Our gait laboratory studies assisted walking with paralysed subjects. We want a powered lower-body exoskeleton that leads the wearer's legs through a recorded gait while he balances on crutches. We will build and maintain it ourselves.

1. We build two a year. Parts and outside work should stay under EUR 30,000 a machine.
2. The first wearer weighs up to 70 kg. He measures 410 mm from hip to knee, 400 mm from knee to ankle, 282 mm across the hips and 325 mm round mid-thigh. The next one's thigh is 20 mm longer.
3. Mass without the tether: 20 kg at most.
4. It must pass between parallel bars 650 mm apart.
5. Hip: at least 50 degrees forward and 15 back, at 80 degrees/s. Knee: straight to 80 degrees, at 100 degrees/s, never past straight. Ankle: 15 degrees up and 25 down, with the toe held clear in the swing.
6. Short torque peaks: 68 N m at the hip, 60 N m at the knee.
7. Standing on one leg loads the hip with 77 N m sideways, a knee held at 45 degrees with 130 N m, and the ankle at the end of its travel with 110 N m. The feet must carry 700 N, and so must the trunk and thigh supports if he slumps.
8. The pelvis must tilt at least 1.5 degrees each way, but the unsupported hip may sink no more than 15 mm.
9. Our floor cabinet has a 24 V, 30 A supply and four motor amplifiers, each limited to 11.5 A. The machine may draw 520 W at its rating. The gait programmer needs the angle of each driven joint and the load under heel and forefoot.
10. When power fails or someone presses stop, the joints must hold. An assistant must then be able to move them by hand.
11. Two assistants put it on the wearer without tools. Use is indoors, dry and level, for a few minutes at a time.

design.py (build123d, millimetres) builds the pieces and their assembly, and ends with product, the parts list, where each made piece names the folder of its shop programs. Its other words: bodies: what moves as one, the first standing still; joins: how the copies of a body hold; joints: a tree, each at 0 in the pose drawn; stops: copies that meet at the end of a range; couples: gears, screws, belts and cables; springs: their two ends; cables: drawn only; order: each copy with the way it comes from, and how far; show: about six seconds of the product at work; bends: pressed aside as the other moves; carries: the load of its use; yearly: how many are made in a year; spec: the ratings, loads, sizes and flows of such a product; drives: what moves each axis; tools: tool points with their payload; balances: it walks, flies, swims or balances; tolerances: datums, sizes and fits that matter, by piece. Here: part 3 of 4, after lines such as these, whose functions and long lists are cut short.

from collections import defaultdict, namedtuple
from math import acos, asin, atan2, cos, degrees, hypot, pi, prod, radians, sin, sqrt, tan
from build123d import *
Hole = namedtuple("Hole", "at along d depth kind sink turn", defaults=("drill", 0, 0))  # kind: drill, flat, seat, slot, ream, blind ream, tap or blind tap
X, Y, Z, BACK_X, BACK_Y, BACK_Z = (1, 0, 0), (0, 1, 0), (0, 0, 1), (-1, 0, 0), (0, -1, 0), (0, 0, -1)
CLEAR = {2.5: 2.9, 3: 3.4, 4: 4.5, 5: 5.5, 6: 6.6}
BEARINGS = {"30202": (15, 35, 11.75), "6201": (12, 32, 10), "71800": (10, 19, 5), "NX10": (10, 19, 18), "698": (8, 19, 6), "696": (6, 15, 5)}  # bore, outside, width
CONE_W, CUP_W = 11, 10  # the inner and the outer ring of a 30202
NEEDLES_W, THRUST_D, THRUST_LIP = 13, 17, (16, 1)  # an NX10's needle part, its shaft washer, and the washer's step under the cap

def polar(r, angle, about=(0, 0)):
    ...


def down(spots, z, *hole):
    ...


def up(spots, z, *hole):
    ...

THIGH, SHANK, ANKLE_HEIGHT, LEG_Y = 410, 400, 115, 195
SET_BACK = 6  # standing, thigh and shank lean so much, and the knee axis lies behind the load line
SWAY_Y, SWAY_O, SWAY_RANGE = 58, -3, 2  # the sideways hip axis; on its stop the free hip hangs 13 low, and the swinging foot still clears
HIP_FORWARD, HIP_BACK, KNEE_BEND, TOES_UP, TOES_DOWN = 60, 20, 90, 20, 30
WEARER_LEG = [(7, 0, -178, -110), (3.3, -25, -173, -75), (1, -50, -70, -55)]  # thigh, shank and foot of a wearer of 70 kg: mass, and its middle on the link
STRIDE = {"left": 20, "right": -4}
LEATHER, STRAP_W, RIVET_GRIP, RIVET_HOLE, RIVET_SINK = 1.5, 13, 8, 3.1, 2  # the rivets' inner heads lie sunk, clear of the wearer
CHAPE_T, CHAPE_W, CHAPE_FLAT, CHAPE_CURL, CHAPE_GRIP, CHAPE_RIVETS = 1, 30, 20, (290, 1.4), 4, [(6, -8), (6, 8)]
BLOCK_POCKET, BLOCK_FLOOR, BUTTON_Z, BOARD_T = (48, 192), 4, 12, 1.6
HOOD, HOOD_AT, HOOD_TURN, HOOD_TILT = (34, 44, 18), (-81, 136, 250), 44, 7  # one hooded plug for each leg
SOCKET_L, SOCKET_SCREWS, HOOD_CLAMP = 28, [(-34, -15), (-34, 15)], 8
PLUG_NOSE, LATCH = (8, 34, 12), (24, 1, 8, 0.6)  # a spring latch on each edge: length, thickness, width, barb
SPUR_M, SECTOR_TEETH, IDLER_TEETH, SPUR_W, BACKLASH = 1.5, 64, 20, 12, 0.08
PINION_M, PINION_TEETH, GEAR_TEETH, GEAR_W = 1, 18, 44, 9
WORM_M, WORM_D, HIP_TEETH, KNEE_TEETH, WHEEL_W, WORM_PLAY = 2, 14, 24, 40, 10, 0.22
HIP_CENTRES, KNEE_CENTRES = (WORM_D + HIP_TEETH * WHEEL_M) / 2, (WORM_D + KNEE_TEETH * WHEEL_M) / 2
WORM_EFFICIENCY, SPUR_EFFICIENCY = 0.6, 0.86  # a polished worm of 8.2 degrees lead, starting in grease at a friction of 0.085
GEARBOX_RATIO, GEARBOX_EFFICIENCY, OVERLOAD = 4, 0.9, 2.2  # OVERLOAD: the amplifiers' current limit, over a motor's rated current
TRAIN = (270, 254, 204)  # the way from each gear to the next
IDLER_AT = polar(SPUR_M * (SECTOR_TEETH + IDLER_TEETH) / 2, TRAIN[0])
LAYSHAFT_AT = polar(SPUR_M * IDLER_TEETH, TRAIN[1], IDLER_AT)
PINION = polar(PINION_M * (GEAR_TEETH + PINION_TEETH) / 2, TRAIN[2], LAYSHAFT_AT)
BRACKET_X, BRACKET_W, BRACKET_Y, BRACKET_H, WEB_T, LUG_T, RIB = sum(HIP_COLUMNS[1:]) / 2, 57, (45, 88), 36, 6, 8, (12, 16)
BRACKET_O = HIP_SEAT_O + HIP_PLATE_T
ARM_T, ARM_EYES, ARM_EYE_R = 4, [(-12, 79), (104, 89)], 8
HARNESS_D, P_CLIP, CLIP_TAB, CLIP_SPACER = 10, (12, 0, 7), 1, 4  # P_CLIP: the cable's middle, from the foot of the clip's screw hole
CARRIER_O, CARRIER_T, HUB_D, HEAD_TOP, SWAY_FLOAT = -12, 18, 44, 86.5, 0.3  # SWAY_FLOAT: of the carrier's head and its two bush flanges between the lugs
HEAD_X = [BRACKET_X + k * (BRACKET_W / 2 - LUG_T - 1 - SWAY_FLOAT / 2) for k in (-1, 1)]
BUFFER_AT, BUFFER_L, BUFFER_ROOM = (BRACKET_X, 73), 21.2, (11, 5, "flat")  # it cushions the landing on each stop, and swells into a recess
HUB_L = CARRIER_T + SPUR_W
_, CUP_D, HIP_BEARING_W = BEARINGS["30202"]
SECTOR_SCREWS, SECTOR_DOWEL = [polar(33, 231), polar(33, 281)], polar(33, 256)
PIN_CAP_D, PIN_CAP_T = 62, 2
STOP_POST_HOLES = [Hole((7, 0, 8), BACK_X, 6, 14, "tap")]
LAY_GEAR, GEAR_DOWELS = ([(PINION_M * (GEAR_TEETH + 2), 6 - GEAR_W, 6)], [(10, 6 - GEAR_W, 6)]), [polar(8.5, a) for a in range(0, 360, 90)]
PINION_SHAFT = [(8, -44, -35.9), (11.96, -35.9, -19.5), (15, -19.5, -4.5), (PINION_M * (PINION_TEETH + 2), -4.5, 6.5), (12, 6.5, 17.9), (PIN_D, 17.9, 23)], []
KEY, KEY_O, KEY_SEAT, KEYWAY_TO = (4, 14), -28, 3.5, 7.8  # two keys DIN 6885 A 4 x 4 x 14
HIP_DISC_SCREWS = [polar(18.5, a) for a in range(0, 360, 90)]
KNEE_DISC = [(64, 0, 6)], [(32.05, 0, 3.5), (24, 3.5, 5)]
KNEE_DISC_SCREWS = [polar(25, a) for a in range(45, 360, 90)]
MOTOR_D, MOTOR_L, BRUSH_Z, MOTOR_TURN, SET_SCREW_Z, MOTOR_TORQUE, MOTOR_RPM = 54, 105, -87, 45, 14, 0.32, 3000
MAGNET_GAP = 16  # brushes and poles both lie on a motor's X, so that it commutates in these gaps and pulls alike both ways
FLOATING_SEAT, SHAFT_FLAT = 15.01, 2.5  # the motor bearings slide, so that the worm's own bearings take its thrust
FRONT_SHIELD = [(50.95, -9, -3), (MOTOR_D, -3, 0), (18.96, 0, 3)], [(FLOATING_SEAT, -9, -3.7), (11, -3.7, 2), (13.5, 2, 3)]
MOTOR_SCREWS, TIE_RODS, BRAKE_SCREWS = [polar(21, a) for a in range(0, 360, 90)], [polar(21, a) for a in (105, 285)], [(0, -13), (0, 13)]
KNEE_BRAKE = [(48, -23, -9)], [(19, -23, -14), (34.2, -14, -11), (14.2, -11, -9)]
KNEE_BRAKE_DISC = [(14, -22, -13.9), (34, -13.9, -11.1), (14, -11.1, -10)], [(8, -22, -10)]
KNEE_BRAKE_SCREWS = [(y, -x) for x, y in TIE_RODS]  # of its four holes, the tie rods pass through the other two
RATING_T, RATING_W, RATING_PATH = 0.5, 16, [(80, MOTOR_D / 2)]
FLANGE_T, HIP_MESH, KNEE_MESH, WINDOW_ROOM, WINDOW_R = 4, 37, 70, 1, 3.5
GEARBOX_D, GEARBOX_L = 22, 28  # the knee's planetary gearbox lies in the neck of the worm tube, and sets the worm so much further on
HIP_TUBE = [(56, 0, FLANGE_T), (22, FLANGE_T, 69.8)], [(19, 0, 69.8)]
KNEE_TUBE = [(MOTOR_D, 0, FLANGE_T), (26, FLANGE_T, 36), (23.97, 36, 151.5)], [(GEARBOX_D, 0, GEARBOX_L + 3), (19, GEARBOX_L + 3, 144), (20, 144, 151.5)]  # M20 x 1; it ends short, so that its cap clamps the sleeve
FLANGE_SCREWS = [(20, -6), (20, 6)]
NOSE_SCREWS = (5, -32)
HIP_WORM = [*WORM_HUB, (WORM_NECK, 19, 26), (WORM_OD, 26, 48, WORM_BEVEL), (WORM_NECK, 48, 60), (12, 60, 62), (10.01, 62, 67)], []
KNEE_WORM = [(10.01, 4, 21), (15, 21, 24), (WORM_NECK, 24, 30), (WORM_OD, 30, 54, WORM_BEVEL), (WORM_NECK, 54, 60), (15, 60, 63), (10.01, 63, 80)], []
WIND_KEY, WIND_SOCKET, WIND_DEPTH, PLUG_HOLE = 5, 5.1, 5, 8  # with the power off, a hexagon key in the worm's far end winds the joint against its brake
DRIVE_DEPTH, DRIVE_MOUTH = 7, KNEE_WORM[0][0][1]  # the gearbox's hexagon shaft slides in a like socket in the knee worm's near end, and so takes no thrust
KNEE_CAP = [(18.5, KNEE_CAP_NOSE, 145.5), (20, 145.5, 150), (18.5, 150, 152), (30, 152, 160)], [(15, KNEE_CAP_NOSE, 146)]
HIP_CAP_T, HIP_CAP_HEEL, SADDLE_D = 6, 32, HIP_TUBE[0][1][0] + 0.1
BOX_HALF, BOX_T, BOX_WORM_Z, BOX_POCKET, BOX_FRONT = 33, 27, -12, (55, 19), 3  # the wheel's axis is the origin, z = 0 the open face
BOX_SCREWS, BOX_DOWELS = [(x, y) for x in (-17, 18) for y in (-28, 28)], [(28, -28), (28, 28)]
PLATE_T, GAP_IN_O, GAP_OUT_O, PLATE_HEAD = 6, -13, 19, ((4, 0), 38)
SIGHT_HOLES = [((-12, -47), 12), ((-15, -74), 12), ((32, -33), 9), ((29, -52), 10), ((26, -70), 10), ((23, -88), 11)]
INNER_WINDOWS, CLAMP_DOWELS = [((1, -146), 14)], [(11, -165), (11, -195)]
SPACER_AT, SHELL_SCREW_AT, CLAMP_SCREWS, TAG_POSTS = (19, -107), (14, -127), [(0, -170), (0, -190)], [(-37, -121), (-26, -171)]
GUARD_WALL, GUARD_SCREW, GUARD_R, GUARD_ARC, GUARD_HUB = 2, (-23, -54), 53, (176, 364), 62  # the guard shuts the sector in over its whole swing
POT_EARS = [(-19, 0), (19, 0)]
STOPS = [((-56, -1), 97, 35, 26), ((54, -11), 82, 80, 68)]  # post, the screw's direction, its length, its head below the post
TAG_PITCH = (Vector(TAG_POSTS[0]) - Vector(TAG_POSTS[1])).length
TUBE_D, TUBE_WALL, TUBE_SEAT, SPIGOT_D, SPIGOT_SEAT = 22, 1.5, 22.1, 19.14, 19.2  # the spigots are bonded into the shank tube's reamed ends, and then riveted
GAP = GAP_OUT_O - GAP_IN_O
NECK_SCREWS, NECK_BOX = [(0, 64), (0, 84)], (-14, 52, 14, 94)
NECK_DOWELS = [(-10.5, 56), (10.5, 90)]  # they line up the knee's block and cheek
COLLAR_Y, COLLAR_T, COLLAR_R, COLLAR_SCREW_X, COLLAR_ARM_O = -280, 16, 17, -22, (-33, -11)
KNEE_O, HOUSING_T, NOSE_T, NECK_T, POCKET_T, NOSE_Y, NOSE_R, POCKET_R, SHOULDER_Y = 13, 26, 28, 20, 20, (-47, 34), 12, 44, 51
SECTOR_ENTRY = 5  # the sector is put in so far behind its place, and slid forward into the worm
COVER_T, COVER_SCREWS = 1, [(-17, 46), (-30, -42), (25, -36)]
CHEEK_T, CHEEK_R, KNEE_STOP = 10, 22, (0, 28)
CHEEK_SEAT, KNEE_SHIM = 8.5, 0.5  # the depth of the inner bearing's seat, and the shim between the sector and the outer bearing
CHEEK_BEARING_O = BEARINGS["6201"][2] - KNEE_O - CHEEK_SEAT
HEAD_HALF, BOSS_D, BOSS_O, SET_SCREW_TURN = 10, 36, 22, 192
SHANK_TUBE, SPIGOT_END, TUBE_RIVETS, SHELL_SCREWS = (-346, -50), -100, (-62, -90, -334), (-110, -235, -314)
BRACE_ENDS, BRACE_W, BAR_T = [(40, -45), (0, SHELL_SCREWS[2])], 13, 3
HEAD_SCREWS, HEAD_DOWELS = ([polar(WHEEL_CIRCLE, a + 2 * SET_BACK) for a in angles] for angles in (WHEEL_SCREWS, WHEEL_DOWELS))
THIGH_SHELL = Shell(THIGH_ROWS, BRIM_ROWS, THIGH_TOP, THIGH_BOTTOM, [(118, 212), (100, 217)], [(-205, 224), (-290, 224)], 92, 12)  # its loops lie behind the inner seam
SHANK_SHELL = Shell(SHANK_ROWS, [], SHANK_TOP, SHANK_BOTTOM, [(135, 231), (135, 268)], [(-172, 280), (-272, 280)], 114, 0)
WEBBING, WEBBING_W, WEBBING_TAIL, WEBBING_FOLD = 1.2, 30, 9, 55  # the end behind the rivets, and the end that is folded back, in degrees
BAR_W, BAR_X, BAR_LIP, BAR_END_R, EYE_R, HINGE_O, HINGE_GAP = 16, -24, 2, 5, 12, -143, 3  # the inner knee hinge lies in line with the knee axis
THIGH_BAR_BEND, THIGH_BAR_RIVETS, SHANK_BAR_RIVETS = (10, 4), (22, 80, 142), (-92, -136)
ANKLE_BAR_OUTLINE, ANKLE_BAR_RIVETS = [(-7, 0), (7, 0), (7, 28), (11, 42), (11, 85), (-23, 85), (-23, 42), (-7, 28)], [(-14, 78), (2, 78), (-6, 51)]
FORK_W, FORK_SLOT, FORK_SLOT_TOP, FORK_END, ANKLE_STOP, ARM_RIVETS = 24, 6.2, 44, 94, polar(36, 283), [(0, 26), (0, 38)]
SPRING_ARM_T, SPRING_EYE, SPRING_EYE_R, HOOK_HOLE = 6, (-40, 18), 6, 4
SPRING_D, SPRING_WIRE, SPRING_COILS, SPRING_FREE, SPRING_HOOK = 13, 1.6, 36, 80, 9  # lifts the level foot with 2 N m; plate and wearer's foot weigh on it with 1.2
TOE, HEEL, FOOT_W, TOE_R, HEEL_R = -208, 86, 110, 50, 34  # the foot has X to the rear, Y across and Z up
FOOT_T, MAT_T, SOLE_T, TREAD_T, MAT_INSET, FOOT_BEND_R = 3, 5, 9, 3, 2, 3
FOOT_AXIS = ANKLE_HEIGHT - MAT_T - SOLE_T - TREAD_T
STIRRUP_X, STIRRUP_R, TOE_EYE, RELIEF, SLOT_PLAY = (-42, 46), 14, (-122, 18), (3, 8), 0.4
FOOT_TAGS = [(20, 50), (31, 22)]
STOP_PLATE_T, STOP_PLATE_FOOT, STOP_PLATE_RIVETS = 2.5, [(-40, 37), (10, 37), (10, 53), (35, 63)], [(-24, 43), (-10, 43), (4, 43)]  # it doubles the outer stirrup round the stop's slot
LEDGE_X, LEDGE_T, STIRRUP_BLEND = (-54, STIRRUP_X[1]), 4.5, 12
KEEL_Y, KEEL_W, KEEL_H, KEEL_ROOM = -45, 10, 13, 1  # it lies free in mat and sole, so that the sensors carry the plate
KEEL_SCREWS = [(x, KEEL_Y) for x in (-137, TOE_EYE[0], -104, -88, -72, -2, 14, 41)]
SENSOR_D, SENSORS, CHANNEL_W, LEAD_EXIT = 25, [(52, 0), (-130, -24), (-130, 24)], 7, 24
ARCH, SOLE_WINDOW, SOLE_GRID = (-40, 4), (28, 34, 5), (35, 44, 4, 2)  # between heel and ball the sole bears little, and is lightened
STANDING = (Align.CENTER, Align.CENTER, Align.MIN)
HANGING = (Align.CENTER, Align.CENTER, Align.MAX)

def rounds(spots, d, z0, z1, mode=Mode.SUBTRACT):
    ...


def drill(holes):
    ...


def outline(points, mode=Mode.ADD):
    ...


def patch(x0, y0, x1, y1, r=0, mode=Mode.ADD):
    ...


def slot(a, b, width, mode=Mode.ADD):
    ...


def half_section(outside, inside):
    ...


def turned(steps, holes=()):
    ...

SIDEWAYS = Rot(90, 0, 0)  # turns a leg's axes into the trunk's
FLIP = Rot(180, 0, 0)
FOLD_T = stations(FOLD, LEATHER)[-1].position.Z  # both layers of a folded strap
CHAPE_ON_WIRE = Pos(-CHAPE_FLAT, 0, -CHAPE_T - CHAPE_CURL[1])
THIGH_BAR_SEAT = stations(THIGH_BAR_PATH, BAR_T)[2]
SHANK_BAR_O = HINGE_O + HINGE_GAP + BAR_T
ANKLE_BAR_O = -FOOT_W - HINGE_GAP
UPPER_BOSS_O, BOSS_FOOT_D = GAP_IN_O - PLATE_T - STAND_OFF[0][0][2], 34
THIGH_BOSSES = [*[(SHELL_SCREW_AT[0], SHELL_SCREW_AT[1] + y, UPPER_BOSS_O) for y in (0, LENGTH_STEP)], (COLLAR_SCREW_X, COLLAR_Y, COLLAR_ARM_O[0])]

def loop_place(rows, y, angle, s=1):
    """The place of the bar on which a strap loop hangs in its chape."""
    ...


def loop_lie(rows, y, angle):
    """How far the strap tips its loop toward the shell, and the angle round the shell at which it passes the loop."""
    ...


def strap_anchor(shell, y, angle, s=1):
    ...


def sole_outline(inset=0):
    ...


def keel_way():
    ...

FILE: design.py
def make_sensor_mat():
    with BuildPart() as mat:
        with BuildSketch():
            add(sole_outline(MAT_INSET))
            keel_way()
            patch(LEDGE_X[0] - KEEL_ROOM, -FOOT_W, LEDGE_X[1] + KEEL_ROOM, KEEL_Y, mode=Mode.SUBTRACT)
            with Locations(*SENSORS):
                Circle(SENSOR_D / 2 + 0.5, mode=Mode.SUBTRACT)
            for a, b in (SENSORS[1:], (SENSORS[0], (SENSORS[1][0], 0)), ((LEAD_EXIT, 0), (LEAD_EXIT, -FOOT_W))):  # ways for the leads
                slot(a, b, CHANNEL_W, Mode.SUBTRACT)
        extrude(amount=MAT_T)
    return mat.part


def make_sole():
    with BuildPart() as sole:
        with BuildSketch():
            add(sole_outline())
            keel_way()
        extrude(amount=SOLE_T)
        with BuildSketch(), Locations(ARCH), GridLocations(*SOLE_GRID):
            RectangleRounded(*SOLE_WINDOW)
        extrude(amount=SOLE_T, mode=Mode.SUBTRACT)
    return sole.part


def make_tread():
    with BuildPart() as tread:
        extrude(sole_outline(1), TREAD_T)
    return tread.part


def spring_eyes(side):
    """Where the toe spring's hooks end in their eyes, in the axes of the level foot about the ankle."""
    toe, arm = Vector(TOE_EYE[0], TOE_EYE[1] - FOOT_AXIS), (Rot(0, 0, STRIDE[side] - 2 * SET_BACK) * Pos(*SPRING_EYE)).position
    inside, pull = SPRING_D / 2 - SPRING_WIRE, (arm - toe).normalized()
    slack = lambda t: HOOK_HOLE / 2 - SPRING_WIRE - inside * (1 - cos(asin(t / 2 / inside)))
    return toe + pull * slack(FOOT_T), arm - pull * slack(SPRING_ARM_T)


def spring_length(side):
    toe, arm = spring_eyes(side)
    return (arm - toe).length


def sleeve(outside, inside, z0, z1):
    with BuildPart() as piece:
        rounds([(0, 0)], outside, z0, z1, Mode.ADD)
        if inside:
            rounds([(0, 0)], inside, z0, z1)
    return piece.part


def hooked_spring(length):
    with BuildPart() as spring:
        add(sleeve(SPRING_D, SPRING_D - 2 * SPRING_WIRE, SPRING_HOOK, length - SPRING_HOOK))
        with Locations((0, 0, SPRING_D / 2), (0, 0, length - SPRING_D / 2)):
            Torus((SPRING_D - SPRING_WIRE) / 2, SPRING_WIRE / 2, rotation=(90, 0, 0))
    return spring.part


def make_toe_spring_left():
    return hooked_spring(spring_length("left"))


def make_toe_spring_right():
    return hooked_spring(spring_length("right"))


# ================================================================ bought parts
def hexagon(across, z0, z1, mode=Mode.ADD):
    with BuildSketch(Plane.XY.offset(z0)) as flats:
        RegularPolygon(across / 2, 6, major_radius=False)
    extrude(flats.sketch, z1 - z0, mode=mode)


def make_screw(standard, d, length):
    cap, button, key = {2.5: (4.5, 4.7, 1.5), 3: (5.5, 5.7, 2), 4: (7, 7.6, 2.5), 5: (8.5, 9.5, 3), 6: (10, 10.5, 4)}[d]
    with BuildPart() as screw:
        Cylinder(d / 2, length, align=HANGING)
        chamfer(screw.edges().sort_by(Axis.Z)[0], 0.12 * d)
        if standard == "ISO4762":
            Cylinder(cap / 2, d, align=STANDING)
            hexagon(key + 0.5, 0.45 * d, d, Mode.SUBTRACT)
        elif standard == "ISO7380":
            Cylinder(button / 2, 0.55 * d, align=STANDING)
            fillet(screw.edges().sort_by(Axis.Z)[-1], 0.5 * d)
            hexagon(key, 0.22 * d, d, Mode.SUBTRACT)
        elif standard == "ISO10642":
            Cone(d / 2, 1.12 * d, 0.62 * d, align=HANGING)
            hexagon(key, -0.44 * d, 0, Mode.SUBTRACT)
        elif standard == "ISO4026":
            hexagon(d / 2, -0.5 * d, 0, Mode.SUBTRACT)
        else:
            hexagon(10, 0, 4)
    return screw.part


def make_nut(d, across, height):
    with BuildPart() as nut:
        hexagon(across, 0, height)
        rounds([(0, 0)], d, 0, height)
    return nut.part


def make_rivet(d, grip):
    with BuildPart() as rivet:
        with BuildSketch(Plane.XZ):
            with BuildLine():
                RadiusArc((0, 0.6 * d), (0.875 * d, 0), d)
                Polyline((0.875 * d, 0), (d / 2, 0), (d / 2, -grip), (0.875 * d, -grip))
                RadiusArc((0.875 * d, -grip), (0, -grip - 0.6 * d), d)
                Line((0, -grip - 0.6 * d), (0, 0.6 * d))
            make_face()
        revolve(axis=Axis.Z)
    return rivet.part


def make_dowel(d, length):
    return turned(([(d, 0, length)], []))


def make_clip():
    with BuildPart() as clip:
        with BuildSketch():
            Circle(6)
            Circle(3, mode=Mode.SUBTRACT)
            patch(0, -2.6, 7, 2.6, mode=Mode.SUBTRACT)
        extrude(amount=0.7)
    return clip.part


def make_bearing_ring(number, outer):
    bore, outside, width = BEARINGS[number]
    land, play = bore + 0.32 * (outside - bore) + 0.1 * outer, 0.02 * outer
    race = [(land, 0, 0.3 * width - play), (land + 1.1, 0.3 * width - play, 0.7 * width + play), (land, 0.7 * width + play, width)]
    return turned(([(outside, 0, width)], race) if outer else (race, [(bore, 0, width)]))


def make_taper_ring(outer):
    """Cup or cone of a 30202, with the cone's back face on z = 0."""
    bore, outside, width = BEARINGS["30202"]
    (z0, z1), land, play = (width - CUP_W, width) if outer else (0, CONE_W), (bore + outside) / 2 + 0.1 * outer, 0.02 * outer
    race = [(land, z0, 3 - play), (land + 4, 3 - play, 10 + play), (land, 10 + play, z1)]
    return turned(([(outside, z0, z1)], race) if outer else (race, [(bore, z0, z1)]))


def make_combined_ring(outer):
    """Outer ring with needles, or shaft washer with balls, of an NX 10, with the needles' end on z = 0."""
    bore, outside, width = BEARINGS["NX10"]
    room, play, lip = 0.1 * outer, 0.02 * outer, width - THRUST_LIP[1]
    washer = [(THRUST_D + room, NEEDLES_W - play, lip + play), (THRUST_LIP[0] + room, lip + play, width)]
    return turned(([(outside, 0, width)], [(bore + 0.05, 0, NEEDLES_W - play), *washer]) if outer else (washer, [(bore, NEEDLES_W, width)]))


def make_magnet_ring():
    with BuildPart() as magnets:
        add(sleeve(50.9, 39, -74, -32))
        with BuildSketch(Plane.XY.offset(-74)):
            Rectangle(MAGNET_GAP, 46)  # tie rods and brake leads pass between the two magnets
        extrude(amount=42, mode=Mode.SUBTRACT)
    return magnets.part


def make_armature():  # shaft, commutator, winding heads and stack
    with BuildPart() as armature:
        revolve(half_section([(6, -101, -96), (8, -96, -93), (16, -93, -79), (32, -79, -73), (38, -73, -33), (32, -33, -29), (8, -29, -9), (6, -9, 19)], []), Axis.Z)
        with BuildSketch(Plane.XY.offset(SET_SCREW_Z)):
            patch(SHAFT_FLAT, -3, 4, 3)
        extrude(amount=5, both=True, mode=Mode.SUBTRACT)
    return armature.part


def make_gearbox_case():
    return turned(([(GEARBOX_D - 0.05, 0, GEARBOX_L + 3)], [(19, 0, 3.2), (17, 3.2, 28), (6.05, 28, GEARBOX_L + 3)]), [Hole((-GEARBOX_D / 2, 0, SET_SCREW_Z), X, 9, 5)])


def make_gearbox_sun():  # its hub sits on the motor's shaft, and has no bearing of its own
    return turned(([(15, 9, 20), (6, 20, 25)], [(6, 9, 19.5)]), [Hole((7.5, 0, SET_SCREW_Z), BACK_X, 4, 6)])


def make_gearbox_carrier():
    with BuildPart() as carrier:
        revolve(half_section([(16.9, 20.5, 27.95), (6, 27.95, GEARBOX_L + 3)], [(6.1, 20.5, 25.5)]), Axis.Z)
        hexagon(WIND_KEY, GEARBOX_L, GEARBOX_L + DRIVE_MOUTH + DRIVE_DEPTH - 0.5)
    return carrier.part


def make_brake():
    return turned(([(35, -27, -9)], [(14.2, -27, -21), (20.2, -21, -17), (14.2, -17, -9)]), [*up(BRAKE_SCREWS, -27, CLEAR[3], 18), *up(BRAKE_SCREWS, -27, 6, 3)])


def make_brake_disc():
    return turned(([(14, -26, -20.9), (20, -20.9, -17.1), (14, -17.1, -11)], [(8, -26, -11)]))


def make_knee_brake():
    _, back, face = KNEE_BRAKE[0][0]
    return turned(KNEE_BRAKE, up(KNEE_BRAKE_SCREWS + TIE_RODS, back, CLEAR[3], face - back))


def make_knee_brake_disc():
    return turned(KNEE_BRAKE_DISC)


def make_brush_holder():
    with BuildPart() as holder:
        revolve(half_section([(5, 8.05, 12), (9.9, 12, MOTOR_D / 2), (15, MOTOR_D / 2, MOTOR_D / 2 + 2)], []), Axis.Z)
        with Locations((0, 0, MOTOR_D / 2 + 2)):
            Box(10, 1.2, 1.6, mode=Mode.SUBTRACT)
    return holder.part


def make_grommet():
    return turned(([(11, 23, 24.8), (9, 24.8, MOTOR_D / 2), (12, MOTOR_D / 2, MOTOR_D / 2 + 2)], [(5.5, 23, MOTOR_D / 2 + 2)]))


def make_plate_grommet():
    return turned(([(13, -1.5, 0), (SIGHT_HOLES[-1][1], 0, PLATE_T), (13, PLATE_T, PLATE_T + 1.5)], [(7, -1.5, PLATE_T + 1.5)]))


def make_blanking_plug(hole, depth):
    return turned(([(hole + 0.4, -depth, 0), (hole + 2, 0, 0.8)], []))


def make_potentiometer():
    with BuildPart() as case:
        with BuildSketch():
            slot(*POT_EARS, 7)
        extrude(amount=2)
        rounds([(0, 0)], 26, 0, 8, Mode.ADD)
        rounds([(0, 0)], 17, 0, 1.5)
        rounds([(0, 0)], 14.1, 0, 8)
        rounds(POT_EARS, CLEAR[3], 0, 2)
    return case.part


def make_seal(bore, outside, width):
    return sleeve(outside + 0.15, bore, 0, width)


def make_key():
    with BuildPart() as key:
        with BuildSketch():
            SlotOverall(KEY[1], KEY[0])
        extrude(amount=KEY[0])
    return key.part


def make_buckle():
    with BuildPart() as buckle:
        with BuildSketch(Plane.XY.offset(-1)):
            RectangleRounded(14, STRAP_W + 5, 2.5)
            Rectangle(9, STRAP_W + 0.2, mode=Mode.SUBTRACT)
            Rectangle(2, STRAP_W + 1)
        extrude(amount=FOLD_T + 2.2)
        Box(20, STRAP_W + 0.2, FOLD_T - 0.2, align=STANDING, mode=Mode.SUBTRACT)
    return buckle.part


def make_cable_clip():
    with BuildPart() as clip:
        with BuildSketch(Plane.XZ):
            patch(-4.5, 0, P_CLIP[0], CLIP_TAB)
            with Locations(P_CLIP[::2]):
                Circle(P_CLIP[2])
                Circle(HARNESS_D / 2, mode=Mode.SUBTRACT)
        extrude(amount=4.5, both=True)
        rounds([(0, 0)], 4.3, 0, CLIP_TAB)
    return clip.part


def make_thumb_screw():
    return turned(([(5, -12, 0), (9, 0, 3), (18, 3, 12)], []))


def make_leg_socket():
    face, middle = -HOOD[0] / 2, HOOD[2] / 2
    with BuildPart() as socket:
        with BuildSketch():
            patch(face - SOCKET_L, -HOOD[1] / 2, face, HOOD[1] / 2, 3)
            with Locations(*[(face - 7, k * HOOD[1] / 2) for k in (1, -1)]):
                Rectangle(4, 2, mode=Mode.SUBTRACT)
        extrude(amount=HOOD[2])
        with Locations((face, 0, middle)):
            Box(2 * PLUG_NOSE[0] + 0.4, PLUG_NOSE[1] + 0.1, PLUG_NOSE[2] + 0.1, mode=Mode.SUBTRACT)
        drill([*down(SOCKET_SCREWS, HOOD[2], 8.5, middle), *down(SOCKET_SCREWS, middle, CLEAR[4], middle)])
    return socket.part


def make_leg_plug():
    """The cores fan out inside the hood, behind which a clamp grips the sheath."""
    face, (length, t, width, barb) = -HOOD[0] / 2, LATCH
    with BuildPart() as plug:
        with BuildSketch():
            RectangleRounded(*HOOD[:2], 3)
        extrude(amount=HOOD[2])
        with Locations((face, 0, HOOD[2] / 2)):
            Box(2 * PLUG_NOSE[0], *PLUG_NOSE[1:])
        with Locations((-face, 0, HOOD[2] / 2)):
            Cylinder(7.5, 2 * HOOD_CLAMP, rotation=(0, 90, 0))
            Box(2 * HOOD_CLAMP - 2, 26, 7)
        arm = [(length - 8, -1), (length - 4, -1), (length - 4, t + 0.2), (-8.5, t + 0.2), (-8.5, 0.2), (-6.5, -barb), (-5.2, -barb), (-5, 0.2), (length - 8, 0.2)]
        with BuildSketch(Plane.XY.offset(HOOD[2] / 2)):
            for k in (1, -1):
                outline([(face + x, k * (HOOD[1] / 2 + y)) for x, y in arm])
        extrude(amount=width / 2, both=True)
    return plug.part


def make_stop_button():
    with BuildPart() as button:
        revolve(half_section([(6.5, -16, -9), (8, -9, 0), (12, 0, 1.5), (7, 1.5, 3), (13, 3, 6)], []), Axis.Z)
        with Locations((0, 0, -16)):
            Box(5, 0.6, 4, align=HANGING)
    return button.part


def make_foot_tag_strip():
    pitch = (Vector(FOOT_TAGS[0]) - Vector(FOOT_TAGS[1])).length
    with BuildPart() as strip:
        Box(pitch + 9, 10, 3, align=STANDING)
        with Locations((0, 0, 3)), GridLocations(5.5, 0, 4, 1):
            Box(3, 9, 4, align=STANDING)
        rounds([(-pitch / 2, 0), (pitch / 2, 0)], CLEAR[3], 0, 3)
    return strip.part


def make_tether_plug():
    return turned(([(15, 0, 18), (24, 18, 42), (28, 42, 58)], [(22, 48, 58)]))


# ================================================================ where every copy goes, and in which order
SIDES = {"left": 1, "right": -1}
leg_drop = lambda side: THIGH * cos(radians(STRIDE[side])) + SHANK * cos(radians(STRIDE[side] - 2 * SET_BACK))
ROLL = degrees(asin((leg_drop("right") - leg_drop("left")) / 2 / (LEG_Y + SWAY_O)))
PELVIS = Pos(0, 0, ANKLE_HEIGHT + (leg_drop("left") + leg_drop("right")) / 2 + SWAY_Y) * Rot(ROLL, 0, 0) * Pos(0, 0, -SWAY_Y)

places, bodies, joins, screws = defaultdict(list), defaultdict(list, pelvis=[]), [], {}
joints, couples, stops, drives, tools, springs, bends, cables, order = ([] for _ in range(9))
SCREW_NAMES = {"ISO4762": "Cap screw", "ISO7380": "Button screw", "ISO10642": "Countersunk screw", "ISO4026": "Set screw", "ISO4017": "Stop screw"}


class Link:
    """The axes of one link of one leg."""

    def __init__(self, body, place, s):
        self.body, self.place, self.s = body, place, s
        self.out, self.inward, self.up, self.down, self.back, self.front = (way(place, v) for v in ((0, 0, s), (0, 0, -s), Y, BACK_Y, X, BACK_X))

    def at(self, spot, o, turn=0):
        """For a piece whose Z points the same way on both legs."""
        return self.place * Pos(*spot, self.s * o) * Rot(0, 0, turn)

    def flat(self, o, thickness, spot=(0, 0), turn=0):
        """For a plate that lies from o outward."""
        return self.at(spot, o + thickness * (self.s < 0), turn)

    def outward(self, spot, o, turn=0):
        return self.at(spot, o, turn) * (Location() if self.s > 0 else FLIP)

    def inboard(self, spot, o, turn=0):
        return self.outward(spot, o, turn) * FLIP

    def points(self, *spots):
        return [(self.body, self.at((x, y), o).position) for x, y, o in spots]


def way(place, local=Z):
    return tuple((place * Pos(*local)).position - place.position)


def fit(steps, piece, body, where, come=None, travel=60, join=(), **more):
    """Puts copies of a piece in their places, each from its own +Z unless another way is given; gives the last one's name."""
    for place in where if isinstance(where, list) else [where]:
        places[piece].append(place)
        name = f"{piece}-{len(places[piece])}"
        bodies[body].append(name)
        joins.extend([name, other, kind] for other, kind in zip(join[::2], join[1::2]))
        steps.append({"put": [name], **(more if more or not steps else {"from": come or way(place), "travel": travel})})
    return name


def together(steps):
    """The last two copies are parts of one bought unit."""
    last = steps.pop()
    steps[-1]["put"] += last["put"]


def mount(steps, name, group, come=None, travel=80, **more):
    steps += [{"group": name, "steps": group}, {"put": ["@" + name], **(more or {"from": come, "travel": travel})}]


def screw(steps, standard, d, length, body, where):
    piece = f"{SCREW_NAMES[standard]} M{d}x{length}"
    screws[piece] = (standard, d, length)
    return fit(steps, piece, body, where, travel=length + 25)


def bearing(steps, number, outer_body, inner_body, place, come, travel=40):
    outer = fit(steps, f"Bearing {number} outer", outer_body, place, come, travel)
    inner = fit(steps, f"Bearing {number} inner", inner_body, place, come, travel)
    together(steps)
    return outer, inner


def hinge(name, on, moves, place, **more):
    joints.append({"name": name, "type": "hinge", "on": on, "moves": moves, "at": tuple(place.position), "axis": way(place), **more})


def meshed(turn, teeth, toward, other_teeth):
    """The turn of a gear that meshes with one whose turn is known, and that lies in the direction toward."""
    return toward + 180 + 180 / other_teeth + (toward - turn) * teeth / other_teeth


def fit_worm(steps, kind, link, shaft, place, spin):
    """The worm with its two bearings goes into its tube from the far end, and the shim follows it."""
    (near, *_, far), number = (HIP_WORM[0], "71800") if kind == "Hip" else (KNEE_WORM[0], "NX10")
    unit, width = [], BEARINGS[number][2]
    length = far[1] + width
    name = fit(unit, f"{kind} worm", shaft, place * Rot(0, 0, spin))
    for end in (place * Pos(0, 0, near[2] - width), place * Pos(0, 0, length) * FLIP):  # they face each other, one for each way of thrust
        joins.append([bearing(unit, number, link.body, shaft, end, way(end, BACK_Z))[1], name, "press"])
    mount(steps, shaft + " with bearings", unit, way(place), length + 60)
    fit(steps, "Worm shim", link.body, place * Pos(0, 0, length))
    hinge(shaft, link.body, shaft, place)
    return name


def fit_set_screw(steps, body, hub):
    screw(steps, "ISO4026", 4, 5, body, hub * Pos(SHAFT_FLAT + 5, 0, SET_SCREW_Z) * Rot(0, 90, 0))

def fit_motor(steps, kind, link, rotor, face, spin):
    """A brushed motor with a spring-applied brake is built up on its front shield, turned as a whole to suit its leg, and screwed to the worm tube."""
    unit, body, rear = [], link.body, way(face, BACK_Z)
    can = face * Rot(0, 0, -MOTOR_TURN if Vector(way(face, Y)).dot(Vector(link.out)) > 0 else 180 + MOTOR_TURN)
    shield = fit(unit, "Front shield", body, can)
    if kind == "Hip":  # armature and worm are one shaft in three bearings: the worm's near one serves the motor too
        fit(unit, "Motor seal", body, can * Pos(0, 0, FRONT_SHIELD[1][0][2]) * FLIP, join=(shield, "press"))
    rings = [] if kind == "Hip" else [bearing(unit, "696", body, rotor, can * Pos(0, 0, -9), rear)]
    brake, spots, heads, leads = ("Brake", BRAKE_SCREWS, -24, (17.5, -22)) if kind == "Hip" else ("Knee brake", KNEE_BRAKE_SCREWS, KNEE_BRAKE[0][0][1], (20, KNEE_BRAKE[0][0][1]))
    fit(unit, brake, body, can, rear)
    disc = fit(unit, f"{brake} disc", rotor, can, rear)
    together(unit)
    screw(unit, "ISO4762", 3, 20, body, [can * Pos(x, y, heads) * FLIP for x, y in spots])
    armature = fit(unit, f"{kind} armature", rotor, face * Rot(0, 0, spin), rear, 70, (disc, "press"))
    stator = []
    shell = fit(stator, "Motor can", body, can)
    magnets = fit(stator, f"{kind} magnet ring", body, can, rear, 90, (shell, "glue"))
    fit(stator, "Grommet", body, can * Pos(0, 0, BRUSH_Z) * Rot(-90, 0, 0), travel=20, join=(shell, "snap"))
    plate = can * Rot(0, 0, 270 - RATING_PATH[0][0] / 2) * Plane((MOTOR_D / 2 + RATING_T, 0, -52), x_dir=Y, z_dir=BACK_X).location
    fit(stator, "Rating plate", body, plate, way(can, BACK_Y), 30, (shell, "glue"))
    mount(unit, rotor + " stator", stator, rear, 120)
    rings.append(bearing(unit, "696", body, rotor, can * Pos(0, 0, -101), rear))
    joins.extend([inner, armature, "press"] for _, inner in rings)
    fit(unit, "Rear shield", body, can, rear, 30)
    fit(unit, "Tie rod", body, [can * Pos(x, y, -MOTOR_L) * FLIP for x, y in TIE_RODS], travel=120)
    fit(unit, "Nut M3", body, [can * Pos(x, y, -102) * FLIP for x, y in TIE_RODS], travel=20)
    fit(unit, "Brush holder", body, [can * Pos(0, 0, BRUSH_Z) * Rot(0, a, 0) for a in (90, -90)], travel=35, join=(shell, "glue"))
    mount(steps, rotor + " motor", unit, rear, 50)
    screw(steps, "ISO10642", 4, 12, body, [face * Pos(x, y, FLANGE_T) for x, y in MOTOR_SCREWS[kind == "Hip":]])
    fit_set_screw(steps, rotor, face * Rot(0, 0, spin))
    neck = (HIP_TUBE if kind == "Hip" else KNEE_TUBE)[0][1][0] / 2
    fit(steps, "Blanking plug", body, face * Pos(-neck, 0, SET_SCREW_Z) * Rot(0, -90, 0), travel=20, join=(f"{kind} worm tube-{1 + (link.s < 0)}", "press"))
    inside = lambda *spots: [(body, (can * Pos(*polar(r, a), z)).position) for r, a, z in spots]
    for k in (1, -1):  # the motor cable's four cores, to the brushes and to the brake
        cable(2, "black plastic", inside((20, 90 + 4 * k, BRUSH_Z), (16, 90 + 35 * k, BRUSH_Z), (16, 90 + 72 * k, BRUSH_Z)))
        cable(1.2, "black plastic", inside((20 + k, 90, BRUSH_Z + 2), (21 + k, 84, -81), (21 + k, 82, -75), (21 + k, 82, -31), (leads[0], 70 + 5 * k, leads[1])))
    return [magnets, armature], inside((20, 90, BRUSH_Z), (33, 90, BRUSH_Z))


def drive(joint, motor, ratio, efficiency):
    torque = efficiency * MOTOR_TORQUE * ratio
    drives.append({"joint": joint, "by": motor, "rated": round(torque, 1), "peak": int(OVERLOAD * torque), "speed": int(MOTOR_RPM * 6 / ratio), "brake": True})


def hip_carrier(side, hip):
    unit, body = [], hip.body
    carrier = fit(unit, f"Hip carrier {side}", body, hip.at((0, 0), CARRIER_O))
    for x, a in zip(HEAD_X, (-90, 90)):  # a bolt through both draws them in
        place = hip.at((x, SWAY_Y), SWAY_O) * Rot(0, a, 0)
        fit(unit, "Bush", body, place, join=(carrier, "press"), path=[way(place, (0, 0, 8)), tuple(Vector(hip.out) * 40)])
    buffer = fit(unit, "Sway buffer", body, hip.at(BUFFER_AT, SWAY_O), join=(carrier, "glue"))
    fit(unit, "Hub sleeve", body, hip.outward((0, 0), CARRIER_O + HIP_BEARING_W), join=(carrier, "press"))
    inner = bearing(unit, "30202", body, f"{side} thigh", hip.outward((0, 0), CARRIER_O), hip.inward)  # the pair stands back to back, for the moment of standing on one leg
    fit(unit, "Bearing spacer", f"{side} thigh", hip.outward((0, 0), CARRIER_O + CONE_W))
    outer = bearing(unit, "30202", body, f"{side} thigh", hip.inboard((0, 0), CARRIER_O + HUB_L), hip.out)
    joins.extend([rings[0], carrier, "press"] for rings in (inner, outer))
    fit(unit, "Dowel 6x20", body, hip.inboard(SECTOR_DOWEL, CARRIER_O + HUB_L - 1), hip.out, join=(carrier, "press"))
    sector = fit(unit, "Hip sector", body, hip.flat(CARRIER_O + CARRIER_T, SPUR_W), hip.out)
    screw(unit, "ISO4762", 6, 20, body, [hip.inboard(spot, CARRIER_O + 10) for spot in SECTOR_SCREWS])
    return unit, carrier, sector, buffer


def tag_axes(thigh):
    """The axes of the tag board's outer face."""
    upper, lower = map(Vector, TAG_POSTS)
    return Link(thigh.body, thigh.at(tuple((upper + lower) / 2)[:2], GAP_OUT_O + PLATE_T + 4 + BOARD_T, degrees(asin((lower - upper).X / TAG_PITCH))), thigh.s)


def fit_hip_drive(steps, side, thigh, plate, turn, spin):
    """The seal is pressed flush into the bare plate and the pinion shaft put through it; wheel, box, worm tube and motor follow."""
    body, inner_o, shaft, rotor, box_unit, tube_unit = thigh.body, GAP_IN_O - PLATE_T, f"{side} pinion", f"{side} hip worm", [], []
    face = thigh.at((PINION[0] - HIP_CENTRES, PINION[1] - HIP_MESH), inner_o + BOX_WORM_Z) * Rot(-90, 0, 0)
    fit(steps, "Shaft seal", body, thigh.outward(PINION, inner_o), join=(plate, "press"))
    pinion = fit(steps, "Pinion shaft", shaft, thigh.outward(PINION, 0, turn))
    fit(steps, "Key", shaft, [thigh.outward(PINION, KEY_O, turn + a) * Pos(KEY_SEAT, 0, 0) * Rot(0, 90, 0) for a in (0, 180)], travel=25)
    wheel = fit(steps, "Worm wheel", shaft, thigh.outward(PINION, inner_o + BOX_WORM_Z, turn), thigh.inward)
    fit(steps, "Thrust collar", shaft, thigh.outward(PINION, 0), thigh.inward)
    box = fit(box_unit, "Worm box", body, thigh.outward(PINION, inner_o))
    joins.append([bearing(box_unit, "698", body, shaft, thigh.outward(PINION, PINION_SHAFT[0][0][1]), thigh.out)[0], box, "press"])
    fit(box_unit, "Dowel 4x12", body, [thigh.outward((PINION[0] + x, PINION[1] + y), inner_o - 6.5) for x, y in BOX_DOWELS], join=(box, "press"))
    mount(steps, f"{side} worm box", box_unit, thigh.inward)
    screw(steps, "ISO7380", 4, 12, body, [thigh.outward((PINION[0] + x, PINION[1] + y), GAP_IN_O) for x, y in BOX_SCREWS])
    fit(tube_unit, "Hip worm tube", body, face)
    hip_worm = fit_worm(tube_unit, "Hip", thigh, rotor, face, spin)
    mount(steps, f"{side} hip worm tube", tube_unit, thigh.front, 70)
    screw(steps, "ISO10642", 4, 10, body, [face * Pos(x, y) * FLIP for x, y in FLANGE_SCREWS])
    top = face * Pos(0, 0, HIP_MESH + BOX_HALF)
    cap = fit(steps, "Hip tube cap", body, top)
    screw(steps, "ISO7380", 4, 12, body, [top * Pos(x, y, HIP_CAP_T) for x, y in FLANGE_SCREWS])
    fit(steps, "Blanking plug", body, top * Pos(0, 0, HIP_CAP_T), travel=20, join=(cap, "press"))
    motor, lead = fit_motor(steps, "Hip", thigh, rotor, face, spin)
    couples.append({"follows": rotor, "drive": shaft, "ratio": HIP_TEETH, "between": [hip_worm, wheel]})
    drive(f"{side} hip", motor, HIP_TEETH * GEAR_TEETH / PINION_TEETH * SECTOR_TEETH / IDLER_TEETH, WORM_EFFICIENCY * SPUR_EFFICIENCY)  # 188 to 1
    return pinion, lead


def thigh_frame(side, hip, thigh):
    """The hip drive, the gears and the carrier are laid on the inner plate, and the outer plate closes them in."""
    steps, body, inner_o, outer_o = [], thigh.body, GAP_IN_O - PLATE_T, GAP_OUT_O + PLATE_T
    first, second, shaft = (f"{side} {name}" for name in ("idler", "layshaft", "pinion"))
    turn_a = meshed(-STRIDE[side], SECTOR_TEETH, TRAIN[0], IDLER_TEETH)
    turn_b = meshed(turn_a, IDLER_TEETH, TRAIN[1], IDLER_TEETH)
    spin_of = lambda turn: HIP_TEETH * (turn - 180) % 360
    choices = [(lay, meshed(lay, GEAR_TEETH, TRAIN[2], PINION_TEETH) + 360 * k / PINION_TEETH)
               for lay in (turn_b + 360 * j / IDLER_TEETH for j in range(IDLER_TEETH)) for k in range(PINION_TEETH)]
    turn_b, turn = min(choices, key=lambda turns: round(abs(spin_of(turns[1]) - 180)))  # meshed so that the worm's set screw faces its access hole

    plate = fit(steps, "Inner thigh plate", body, thigh.flat(inner_o, PLATE_T))
    fit(steps, "Bush", body, [thigh.outward(spot, GAP_IN_O) for spot in (IDLER_AT, LAYSHAFT_AT)], join=(plate, "press"))
    fit(steps, "Dowel 3x8", body, [thigh.outward(spot, GAP_IN_O - 4) for spot in CLAMP_DOWELS], join=(plate, "press"))
    for spot, angle, length, below in STOPS:  # just past each end of the range, a screw meets a nose of the carrier
        fit(steps, "Stop post", body, thigh.outward(spot, GAP_IN_O, angle), join=(plate, "press"))
        line = thigh.at(spot, GAP_IN_O + STOP_POST_HOLES[0].at[2], angle) * Rot(0, -90, 0)
        bolt = []
        name = screw(bolt, "ISO4017", 6, length, body, line * Pos(0, 0, below))
        fit(bolt, "Lock nut", body, line * Pos(0, 0, STOP_POST_HOLES[0].at[0]), way(line, BACK_Z), 30)
        mount(steps, name.lower(), bolt, way(line), 40)
    pinion, lead = fit_hip_drive(steps, side, thigh, plate, turn, spin_of(turn))
    wiper = fit_potentiometer(steps, body, first, thigh.outward(IDLER_AT, GAP_IN_O))  # it turns 256 degrees over the hip's range, and is pushed on at mid-track
    lay = []
    layshaft = fit(lay, "Layshaft", second, thigh.outward(LAYSHAFT_AT, 0, turn_b))
    fit(lay, "Dowel 3x8", second, [thigh.inboard(LAYSHAFT_AT, LAY_GEAR[0][0][2] + 4, turn_b) * Pos(*spot) for spot in GEAR_DOWELS], join=(layshaft, "press"))
    gear = fit(lay, "Lay gear", second, thigh.outward(LAYSHAFT_AT, 0, turn_b), thigh.inward, join=(layshaft, "press"))
    mount(steps, f"{side} layshaft with gear", lay, thigh.out)
    idler = fit(steps, "Idler", first, thigh.outward(IDLER_AT, 0, turn_a), join=(wiper, "press"))
    fit(steps, "Felt ring", body, thigh.outward((0, 0), GAP_IN_O), join=(plate, "glue"))
    fit(steps, "Shim 15", body, thigh.outward((0, 0), GAP_IN_O))
    unit, carrier, sector, buffer = hip_carrier(side, hip)
    mount(steps, f"{side} hip carrier", unit, thigh.out)
    fit(steps, "Shim 15", body, thigh.outward((0, 0), GAP_OUT_O - 1))
    fence = []
    guard = fit(fence, f"Gear guard {side}", body, thigh.at((0, 0), GAP_IN_O))
    fit(fence, "Insert M4", body, thigh.inboard(GUARD_SCREW, GAP_IN_O), join=(guard, "press"))
    mount(steps, f"{side} gear guard", fence, thigh.out)
    screw(steps, "ISO7380", 4, 12, body, thigh.inboard(GUARD_SCREW, inner_o))
    fit(steps, "Plate spacer", body, thigh.outward(SPACER_AT, GAP_IN_O))
    fit(steps, "Tube clamp", body, thigh.outward((0, 0 if thigh.s > 0 else sum(y for _, y in CLAMP_SCREWS)), GAP_IN_O))
    lid = []
    outer = fit(lid, "Outer thigh plate", body, thigh.flat(GAP_OUT_O, PLATE_T))
    fit(lid, "Bush", body, [thigh.inboard(spot, GAP_OUT_O) for spot in (IDLER_AT, LAYSHAFT_AT, PINION)], join=(outer, "press"))
    fit(lid, "Felt ring", body, thigh.inboard((0, 0), GAP_OUT_O), join=(outer, "glue"))
    fit(lid, "Plate grommet", body, thigh.outward(SIGHT_HOLES[-1][0], GAP_OUT_O), join=(outer, "snap"))
    fit(lid, "Sight plug", body, [thigh.outward(spot, outer_o) for spot, _ in SIGHT_HOLES[:2]], join=(outer, "press"))  # the gears are greased through these two
    mount(steps, f"{side} outer plate", lid, thigh.out, 40)
    screw(steps, "ISO7380", 5, 45, body, thigh.outward(SPACER_AT, outer_o))
    fit(steps, "Hip pin", body, thigh.outward((0, 0), outer_o))
    fit(steps, "Hip pin cap", body, thigh.inboard((0, 0), inner_o))
    screw(steps, "ISO7380", 6, 12, body, thigh.inboard((0, 0), inner_o - PIN_CAP_T))
    fit(steps, "Hip disc", body, thigh.outward((0, 0), outer_o))
    screw(steps, "ISO4762", 5, 8, body, [thigh.outward(spot, outer_o + 2) for spot in HIP_DISC_SCREWS])
    fit(steps, "Board spacer", body, [thigh.outward(spot, outer_o) for spot in TAG_POSTS])
    fit(steps, "Tag board", body, tag_axes(thigh).at((0, 0), -BOARD_T) * Rot(0, 90 - 90 * thigh.s, 0))
    screw(steps, "ISO7380", 3, 10, body, [thigh.outward(spot, outer_o + 4 + BOARD_T) for spot in TAG_POSTS])

    hinge(f"{side} hip", hip.body, body, thigh.place, range=[SET_BACK - HIP_FORWARD - STRIDE[side], SET_BACK + HIP_BACK - STRIDE[side]])
    for name, spot in ((first, IDLER_AT), (second, LAYSHAFT_AT), (shaft, PINION)):
        hinge(name, body, name, thigh.at(spot, 0))
    train = [(first, f"{side} hip", SECTOR_TEETH / IDLER_TEETH, idler, sector), (second, first, -1, layshaft, idler), (shaft, second, -GEAR_TEETH / PINION_TEETH, pinion, gear)]
    couples[:0] = [{"follows": a, "drive": b, "ratio": ratio, "between": pair} for a, b, ratio, *pair in train]
    return steps, carrier, buffer, lead


def fit_potentiometer(steps, body, turning, place):
    fit(steps, "Potentiometer", body, place)
    wiper = fit(steps, "Potentiometer hub", turning, place)
    together(steps)
    screw(steps, "ISO7380", 3, 8, body, [place * Pos(x, y, 2) for x, y in POT_EARS])
    return wiper


def knee_unit(side, knee, shank):
    steps, head_unit, cheek_unit, body, shaft, rotor = [], [], [], knee.body, f"{side} knee worm", f"{side} knee rotor"
    worm_o, face_o = KNEE_O + NOSE_T / 2, KNEE_O + HOUSING_T
    face = knee.at((-KNEE_CENTRES, KNEE_MESH), worm_o) * Rot(90, 0, 0)
    housing = fit(steps, f"Knee housing {side}", body, knee.at((0, 0), KNEE_O))
    unit, turned_face, output = [], face * Rot(0, 0, 180), face * Pos(0, 0, GEARBOX_L)
    tube = fit(unit, "Knee worm tube", body, face)
    fit(unit, "Gearbox case", body, face, knee.up, join=(tube, "glue"))
    sun, carrier = fit(unit, "Gearbox sun", rotor, turned_face), fit(unit, "Gearbox carrier", shaft, turned_face)
    together(unit)
    together(unit)
    knee_worm = fit_worm(unit, "Knee", knee, shaft, output, 180)
    motor, lead = fit_motor(unit, "Knee", knee, rotor, face, 180)
    mount(steps, f"{side} knee drive", unit, knee.up, 200)
    screw(steps, "ISO7380", 2.5, 4, body, [knee.at((-KNEE_CENTRES - NOSE_T / 2, y), worm_o) * Rot(0, -90, 0) for y in NOSE_SCREWS])
    fit(steps, "Tube sleeve", body, face)
    cap = fit(steps, "Knee tube cap", body, face, travel=80)
    fit(steps, "Blanking plug", body, face * Pos(0, 0, KNEE_CAP[0][-1][2]), travel=20, join=(cap, "press"))
    joins.append([bearing(steps, "6201", body, shank.body, knee.outward((0, 0), KNEE_O + POCKET_T - KNEE_SHIM), knee.out)[0], housing, "press"])
    fit(steps, "Shim 12", shank.body, knee.inboard((0, 0), KNEE_O + POCKET_T - KNEE_SHIM))  # picked so that the knee has neither end play nor preload
    head = fit(head_unit, f"Shank head {side}", shank.body, shank.place)
    fit(head_unit, "Dowel 6x20", shank.body, [shank.outward(spot, BOSS_O - 10.5) for spot in HEAD_DOWELS], join=(head, "press"))
    fit(head_unit, "Knee cover", body, knee.flat(KNEE_O - COVER_T, COVER_T), knee.out)
    sector = fit(head_unit, "Knee sector", shank.body, knee.at((0, 0), worm_o), knee.out)
    screw(head_unit, "ISO4762", 5, 25, shank.body, [shank.inboard(spot, BOSS_O - 16) for spot in HEAD_SCREWS])
    mount(steps, f"{side} shank head", head_unit, path=[tuple(Vector(knee.back) * SECTOR_ENTRY), tuple(Vector(knee.inward) * 60)])
    screw(steps, "ISO7380", 3, 6, body, [knee.inboard(spot, KNEE_O - COVER_T) for spot in COVER_SCREWS])
    pin = fit(steps, "Knee pin", shank.body, knee.outward((0, 0), 0), travel=100)
    screw(steps, "ISO4026", 5, 12, shank.body, shank.at(polar(18, SET_SCREW_TURN), 0, SET_SCREW_TURN) * Rot(0, 90, 0))
    fit(steps, "Knee disc", body, knee.at((0, 0), face_o) * Rot(0, 90 - 90 * knee.s, 0))
    screw(steps, "ISO10642", 4, 12, body, [knee.outward(spot, face_o + KNEE_DISC[0][0][2]) for spot in KNEE_DISC_SCREWS])
    fit(steps, "Spacer ring 12", shank.body, knee.inboard((0, 0), -HEAD_HALF))
    block_unit = []
    block = fit(block_unit, "Knee block", body, knee.place * Rot(0, 90 - 90 * knee.s, 0))
    fit(block_unit, "Dowel 3x8", body, [knee.inboard((knee.s * x, y), 4 - KNEE_O) for x, y in NECK_DOWELS], join=(block, "press"))
    mount(steps, f"{side} knee block", block_unit, knee.inward)
    cheek = fit(cheek_unit, "Knee cheek", body, knee.at((0, 0), -KNEE_O) * Rot(0, 90 - 90 * knee.s, 0))
    joins.append([bearing(cheek_unit, "6201", body, shank.body, knee.inboard((0, 0), CHEEK_BEARING_O), knee.out)[0], cheek, "press"])
    stop = fit(cheek_unit, "Stop pin", body, knee.outward(KNEE_STOP, -KNEE_O - CHEEK_T), join=(cheek, "press"))
    mount(steps, f"{side} knee cheek", cheek_unit, knee.inward, 50)
    joins.append([fit_potentiometer(steps, body, shank.body, knee.inboard((0, 0), -KNEE_O - CHEEK_T)), pin, "press"])

    hinge(f"{side} knee", body, shank.body, knee.place, range=[0, KNEE_BEND])
    stops.extend({"joint": f"{side} knee", "at": end, "between": [head, stop]} for end in (0, KNEE_BEND))
    hinge(rotor, body, rotor, face)
    couples.append({"follows": shaft, "drive": f"{side} knee", "ratio": -KNEE_TEETH, "between": [knee_worm, sector]})
    couples.append({"follows": rotor, "drive": shaft, "ratio": GEARBOX_RATIO, "between": [sun, carrier], "unit": True})
    drive(f"{side} knee", motor, GEARBOX_RATIO * KNEE_TEETH, GEARBOX_EFFICIENCY * WORM_EFFICIENCY)  # 160 to 1
    return steps, lead


def close_shell(steps, side, limb, link, shell):
    """The tapered front is shut in between the shell's lips and two straps."""
    fit(steps, f"{limb} front {side}", link.body, link.place, link.front, 80)
    for level, (y, angle) in zip(("upper", "lower"), shell.loops):
        bar = link.place * loop_place(shell.rows, y, angle, link.s)
        unit = []
        loop = fit(unit, "Leg loop", link.body, bar * loop_lie(shell.rows, y, angle)[0])
        fit(unit, "Chape", link.body, bar * CHAPE_ON_WIRE, join=(loop, "linked"), path=[way(bar, (5.5, 0, 0)), way(bar, (0, 0, -15))])
        mount(steps, loop.lower(), unit, way(bar), 40)
        fit(steps, "Rivet 3x4", link.body, [bar * CHAPE_ON_WIRE * Pos(*spot, CHAPE_T) for spot in CHAPE_RIVETS], travel=30)
        fit(steps, f"{limb} strap {level} {side}", link.body, link.place, in_place="threaded")
        fit(steps, "Rivet 3x4", link.body, [link.place * strap_anchor(shell, y, angle, link.s) * Pos(0, across, WEBBING) for _, across in CHAPE_RIVETS], travel=30)


def thigh_shell_unit(side, thigh):
    steps, body = [], thigh.body
    shell = fit(steps, f"Thigh shell {side}", body, thigh.place)
    fit(steps, "Insert M5", body, [thigh.outward((x, y), o) for x, y, o in THIGH_BOSSES], join=(shell, "press"))
    bar = thigh.inboard((0, -THIGH), HINGE_O, 90)
    fit(steps, f"Thigh bar {side}", body, bar)
    fit(steps, "Rivet 3x8", body, [bar * THIGH_BAR_SEAT * Pos(x, thigh.s * BAR_X, BAR_T) for x in THIGH_BAR_RIVETS])
    close_shell(steps, side, "Thigh", thigh, THIGH_SHELL)
    fit(steps, "Shell collar", body, thigh.at((0, COLLAR_Y), 0) * Rot(90 * thigh.s, 0, 0), thigh.out)
    screw(steps, "ISO4762", 5, 30, body, thigh.outward((COLLAR_SCREW_X, COLLAR_Y), COLLAR_ARM_O[1]))
    fit(steps, "Stand-off", body, thigh.outward(SHELL_SCREW_AT, UPPER_BOSS_O))
    return steps


def shank_shell_unit(side, shank):
    steps, body = [], shank.body
    shell = fit(steps, f"Shank shell {side}", body, shank.place)
    fit(steps, "Insert M5", body, [shank.outward((0, y), -TUBE_D / 2) for y in SHELL_SCREWS], join=(shell, "press"))
    bar = fit(steps, "Shank bar", body, shank.flat(SHANK_BAR_O - BAR_T, BAR_T, turn=-90), shank.inward)
    fit(steps, "Hinge bush", body, shank.inboard((0, 0), SHANK_BAR_O - BAR_T), join=(bar, "press"))
    fit(steps, "Rivet 3x8", body, [shank.inboard((BAR_X, y), SHANK_BAR_O - BAR_T) for y in SHANK_BAR_RIVETS])
    fit(steps, "Ankle bar", body, shank.flat(ANKLE_BAR_O - BAR_T, BAR_T, (0, -SHANK)), shank.inward)
    fit(steps, "Rivet 3x8", body, [shank.inboard((x, y - SHANK), ANKLE_BAR_O - BAR_T) for x, y in ANKLE_BAR_RIVETS])
    close_shell(steps, side, "Shank", shank, SHANK_SHELL)
    return steps


def foot_unit(side, foot):
    steps, frame, body = [], [], foot.body
    under = foot.at((0, -FOOT_AXIS), -FOOT_W / 2) * SIDEWAYS.inverse()
    tread = fit(steps, "Tread", body, under * Pos(0, 0, -MAT_T - SOLE_T - TREAD_T))
    sole = fit(steps, "Sole", body, under * Pos(0, 0, -MAT_T) * (Pos(0, 0, -SOLE_T) if foot.s > 0 else FLIP), foot.up, join=(tread, "glue"))
    mat = fit(steps, "Sensor mat", body, under * (Pos(0, 0, -MAT_T) if foot.s > 0 else FLIP), foot.up, join=(sole, "glue"))
    fit(steps, "Sole sensor", body, [under * Pos(x, y, -MAT_T) for x, y in SENSORS], join=(sole, "glue"))
    bracket = fit(frame, f"Outer stirrup {side}", body, under)
    fit(frame, "Hinge bush", body, foot.outward((0, 0), 0), join=(bracket, "press"))
    doubler = fit(frame, "Stop plate", body, foot.flat(0, STOP_PLATE_T, (0, -FOOT_AXIS)), foot.out)
    fit(frame, "Rivet 4x5.5", body, [foot.outward((x, z - FOOT_AXIS), STOP_PLATE_T) for x, z in STOP_PLATE_RIVETS])
    plate = fit(frame, f"Foot plate {side}", body, under, foot.up, 130, (mat, "glue"))
    screw(frame, "ISO10642", 3, 10, body, [under * Pos(x, foot.s * y, FOOT_T) for x, y in KEEL_SCREWS])
    fit(frame, "Hinge bush", body, foot.inboard((0, 0), -FOOT_W), join=(plate, "press"))
    mount(steps, f"{side} foot plate", frame, foot.up, 40)
    a, b = (Vector(x, z - FOOT_AXIS) for x, z in FOOT_TAGS)
    fit(steps, "Foot tag strip", body, foot.outward(tuple((a + b) / 2)[:2], 0, degrees(acos((a - b).normalized().X))))
    screw(steps, "ISO7380", 3, 6, body, [foot.outward((p.X, p.Y), 3) for p in (a, b)])
    return steps, plate, doubler


def fit_pin(steps, piece, body, place, grip):
    fit(steps, piece, body, place, travel=grip + 20)
    fit(steps, "Clip", body, place * Pos(0, 0, -grip - 0.8), way(place, BACK_X), 40)


def build_leg(side):
    s = SIDES[side]
    wall = Link("pelvis", PELVIS * SIDEWAYS * Pos(0, 0, s * LEG_Y), s)
    hip = Link(f"{side} hip carrier", Pos(wall.at((0, SWAY_Y), SWAY_O).position) * SIDEWAYS * Pos(0, -SWAY_Y, -s * SWAY_O), s)
    thigh = Link(f"{side} thigh", hip.place * Rot(0, 0, STRIDE[side]), s)
    knee = Link(thigh.body, thigh.place * Pos(0, -THIGH), s)
    shank = Link(f"{side} shank", knee.place * Rot(0, 0, -2 * SET_BACK), s)
    ankle = Link(shank.body, shank.place * Pos(0, -SHANK), s)
    foot_turn = 2 * SET_BACK - STRIDE[side]
    foot = Link(f"{side} foot", ankle.place * Rot(0, 0, foot_turn), s)

    steps, carrier, buffer, hip_lead = thigh_frame(side, hip, thigh)
    mount(steps, f"{side} thigh shell", thigh_shell_unit(side, thigh), thigh.back, 200)
    fit(steps, "Washer M5", thigh.body, thigh.outward(SHELL_SCREW_AT, GAP_IN_O))
    screw(steps, "ISO7380", 5, 40, thigh.body, thigh.outward(SHELL_SCREW_AT, GAP_IN_O + 1))
    steps[-1]["travel"] += GAP
    tube = fit(steps, "Thigh tube", thigh.body, thigh.place, thigh.down, 320)
    screw(steps, "ISO7380", 6, 45, thigh.body, [thigh.outward(spot, GAP_OUT_O + PLATE_T) for spot in CLAMP_SCREWS])
    fit(steps, "Thumb screw", thigh.body, thigh.at((COLLAR_R, COLLAR_Y), 0) * Rot(0, 90, 0))  # its tip enters a hole in the tube
    unit, knee_lead = knee_unit(side, knee, shank)
    mount(steps, f"{side} knee", unit, thigh.down, 220)
    joins.append([tube, f"Knee block-{1 + (s < 0)}", "glue"])  # retaining compound
    screw(steps, "ISO10642", 5, 55, thigh.body, [knee.outward(spot, KNEE_O + NECK_T) for spot in NECK_SCREWS])

    lower, fork = [], []
    tube = fit(lower, "Shank tube", shank.body, shank.place)
    clevis = fit(fork, "Ankle fork", shank.body, ankle.place)
    fit(fork, "Spring arm", shank.body, ankle.flat(-SPRING_ARM_T / 2, SPRING_ARM_T), ankle.front)
    fit(fork, "Rivet 4x20", shank.body, [ankle.outward(spot, HEAD_HALF) for spot in ARM_RIVETS])
    mount(lower, f"{side} ankle fork", fork, shank.down, 60)
    fit(lower, "Rivet 4x22", shank.body, shank.outward((0, TUBE_RIVETS[2]), TUBE_D / 2))
    mount(lower, f"{side} shank shell", shank_shell_unit(side, shank), shank.inward, 100)
    screw(lower, "ISO7380", 5, 30, shank.body, [shank.outward((0, y), TUBE_D / 2) for y in SHELL_SCREWS[:2]])
    mount(steps, f"{side} lower leg", lower, shank.down, 100)
    joins.extend([tube, end, "glue"] for end in (clevis, f"Shank head {side}-1"))
    fit(steps, "Rivet 4x22", shank.body, [shank.outward((0, y), TUBE_D / 2) for y in TUBE_RIVETS[:2]])
    fit(steps, "Washer M5", shank.body, shank.outward(BRACE_ENDS[0], HEAD_HALF))
    fit(steps, "Rear bar", shank.body, shank.flat(TUBE_D / 2, BAR_T), shank.out)
    for spot, length in zip(BRACE_ENDS, (16, 35)):
        screw(steps, "ISO7380", 5, length, shank.body, shank.outward(spot, TUBE_D / 2 + BAR_T))
    fit_pin(steps, "Hinge pin", thigh.body, knee.inboard((0, 0), HINGE_O - BAR_T), 2 * BAR_T + HINGE_GAP)
    unit, plate, doubler = foot_unit(side, foot)
    mount(steps, f"{side} foot", unit, foot.down, 70)
    fit_pin(steps, "Ankle pin", shank.body, ankle.outward((0, 0), HEAD_HALF), 2 * HEAD_HALF)
    fit_pin(steps, "Hinge pin", shank.body, ankle.inboard((0, 0), ANKLE_BAR_O - BAR_T), 2 * BAR_T + HINGE_GAP)
    stop = fit(steps, "Stop pin", shank.body, ankle.outward(ANKLE_STOP, -HEAD_HALF), join=(clevis, "press"))
    toe, arm = (foot.at((eye.X, eye.Y), o).position for eye, o in zip(spring_eyes(side), (-FOOT_T / 2, 0)))
    spring = fit(steps, f"Toe spring {side}", foot.body, Plane(toe, x_dir=foot.out, z_dir=arm - toe).location, foot.out, 40)
    springs.append({"copy": spring, "from": [foot.body, tuple(toe)], "to": [shank.body, tuple(arm)]})

    carried = ((f"Thigh shell {side}-1", thigh), (f"Shank shell {side}-1", shank), (plate, foot))
    tools.extend({"on": name, "at": tuple(link.at((x, y), o).position), "payload_kg": kg} for (name, link), (kg, x, y, o) in zip(carried, WEARER_LEG))
    ends = [SET_BACK - TOES_UP - foot_turn, SET_BACK + TOES_DOWN - foot_turn]
    hinge(f"{side} ankle", shank.body, foot.body, foot.place, range=ends, lifted=True)
    stops.extend({"joint": f"{side} ankle", "at": end, "between": [doubler, stop]} for end in ends)
    lay_leg_cables(wall, thigh, knee, shank, foot, hip_lead, knee_lead)
    return steps, wall, thigh, carrier, buffer


def clip_place(wall, clip):
    return wall.outward(clip[0], BRACKET_O + BRACKET_H + ARM_T + CLIP_SPACER, clip[1])


def through_clip(wall, clip):
    return [("pelvis", (clip_place(wall, clip) * Pos(*P_CLIP) * Pos(0, wall.s * y)).position) for y in (-6, 6)]
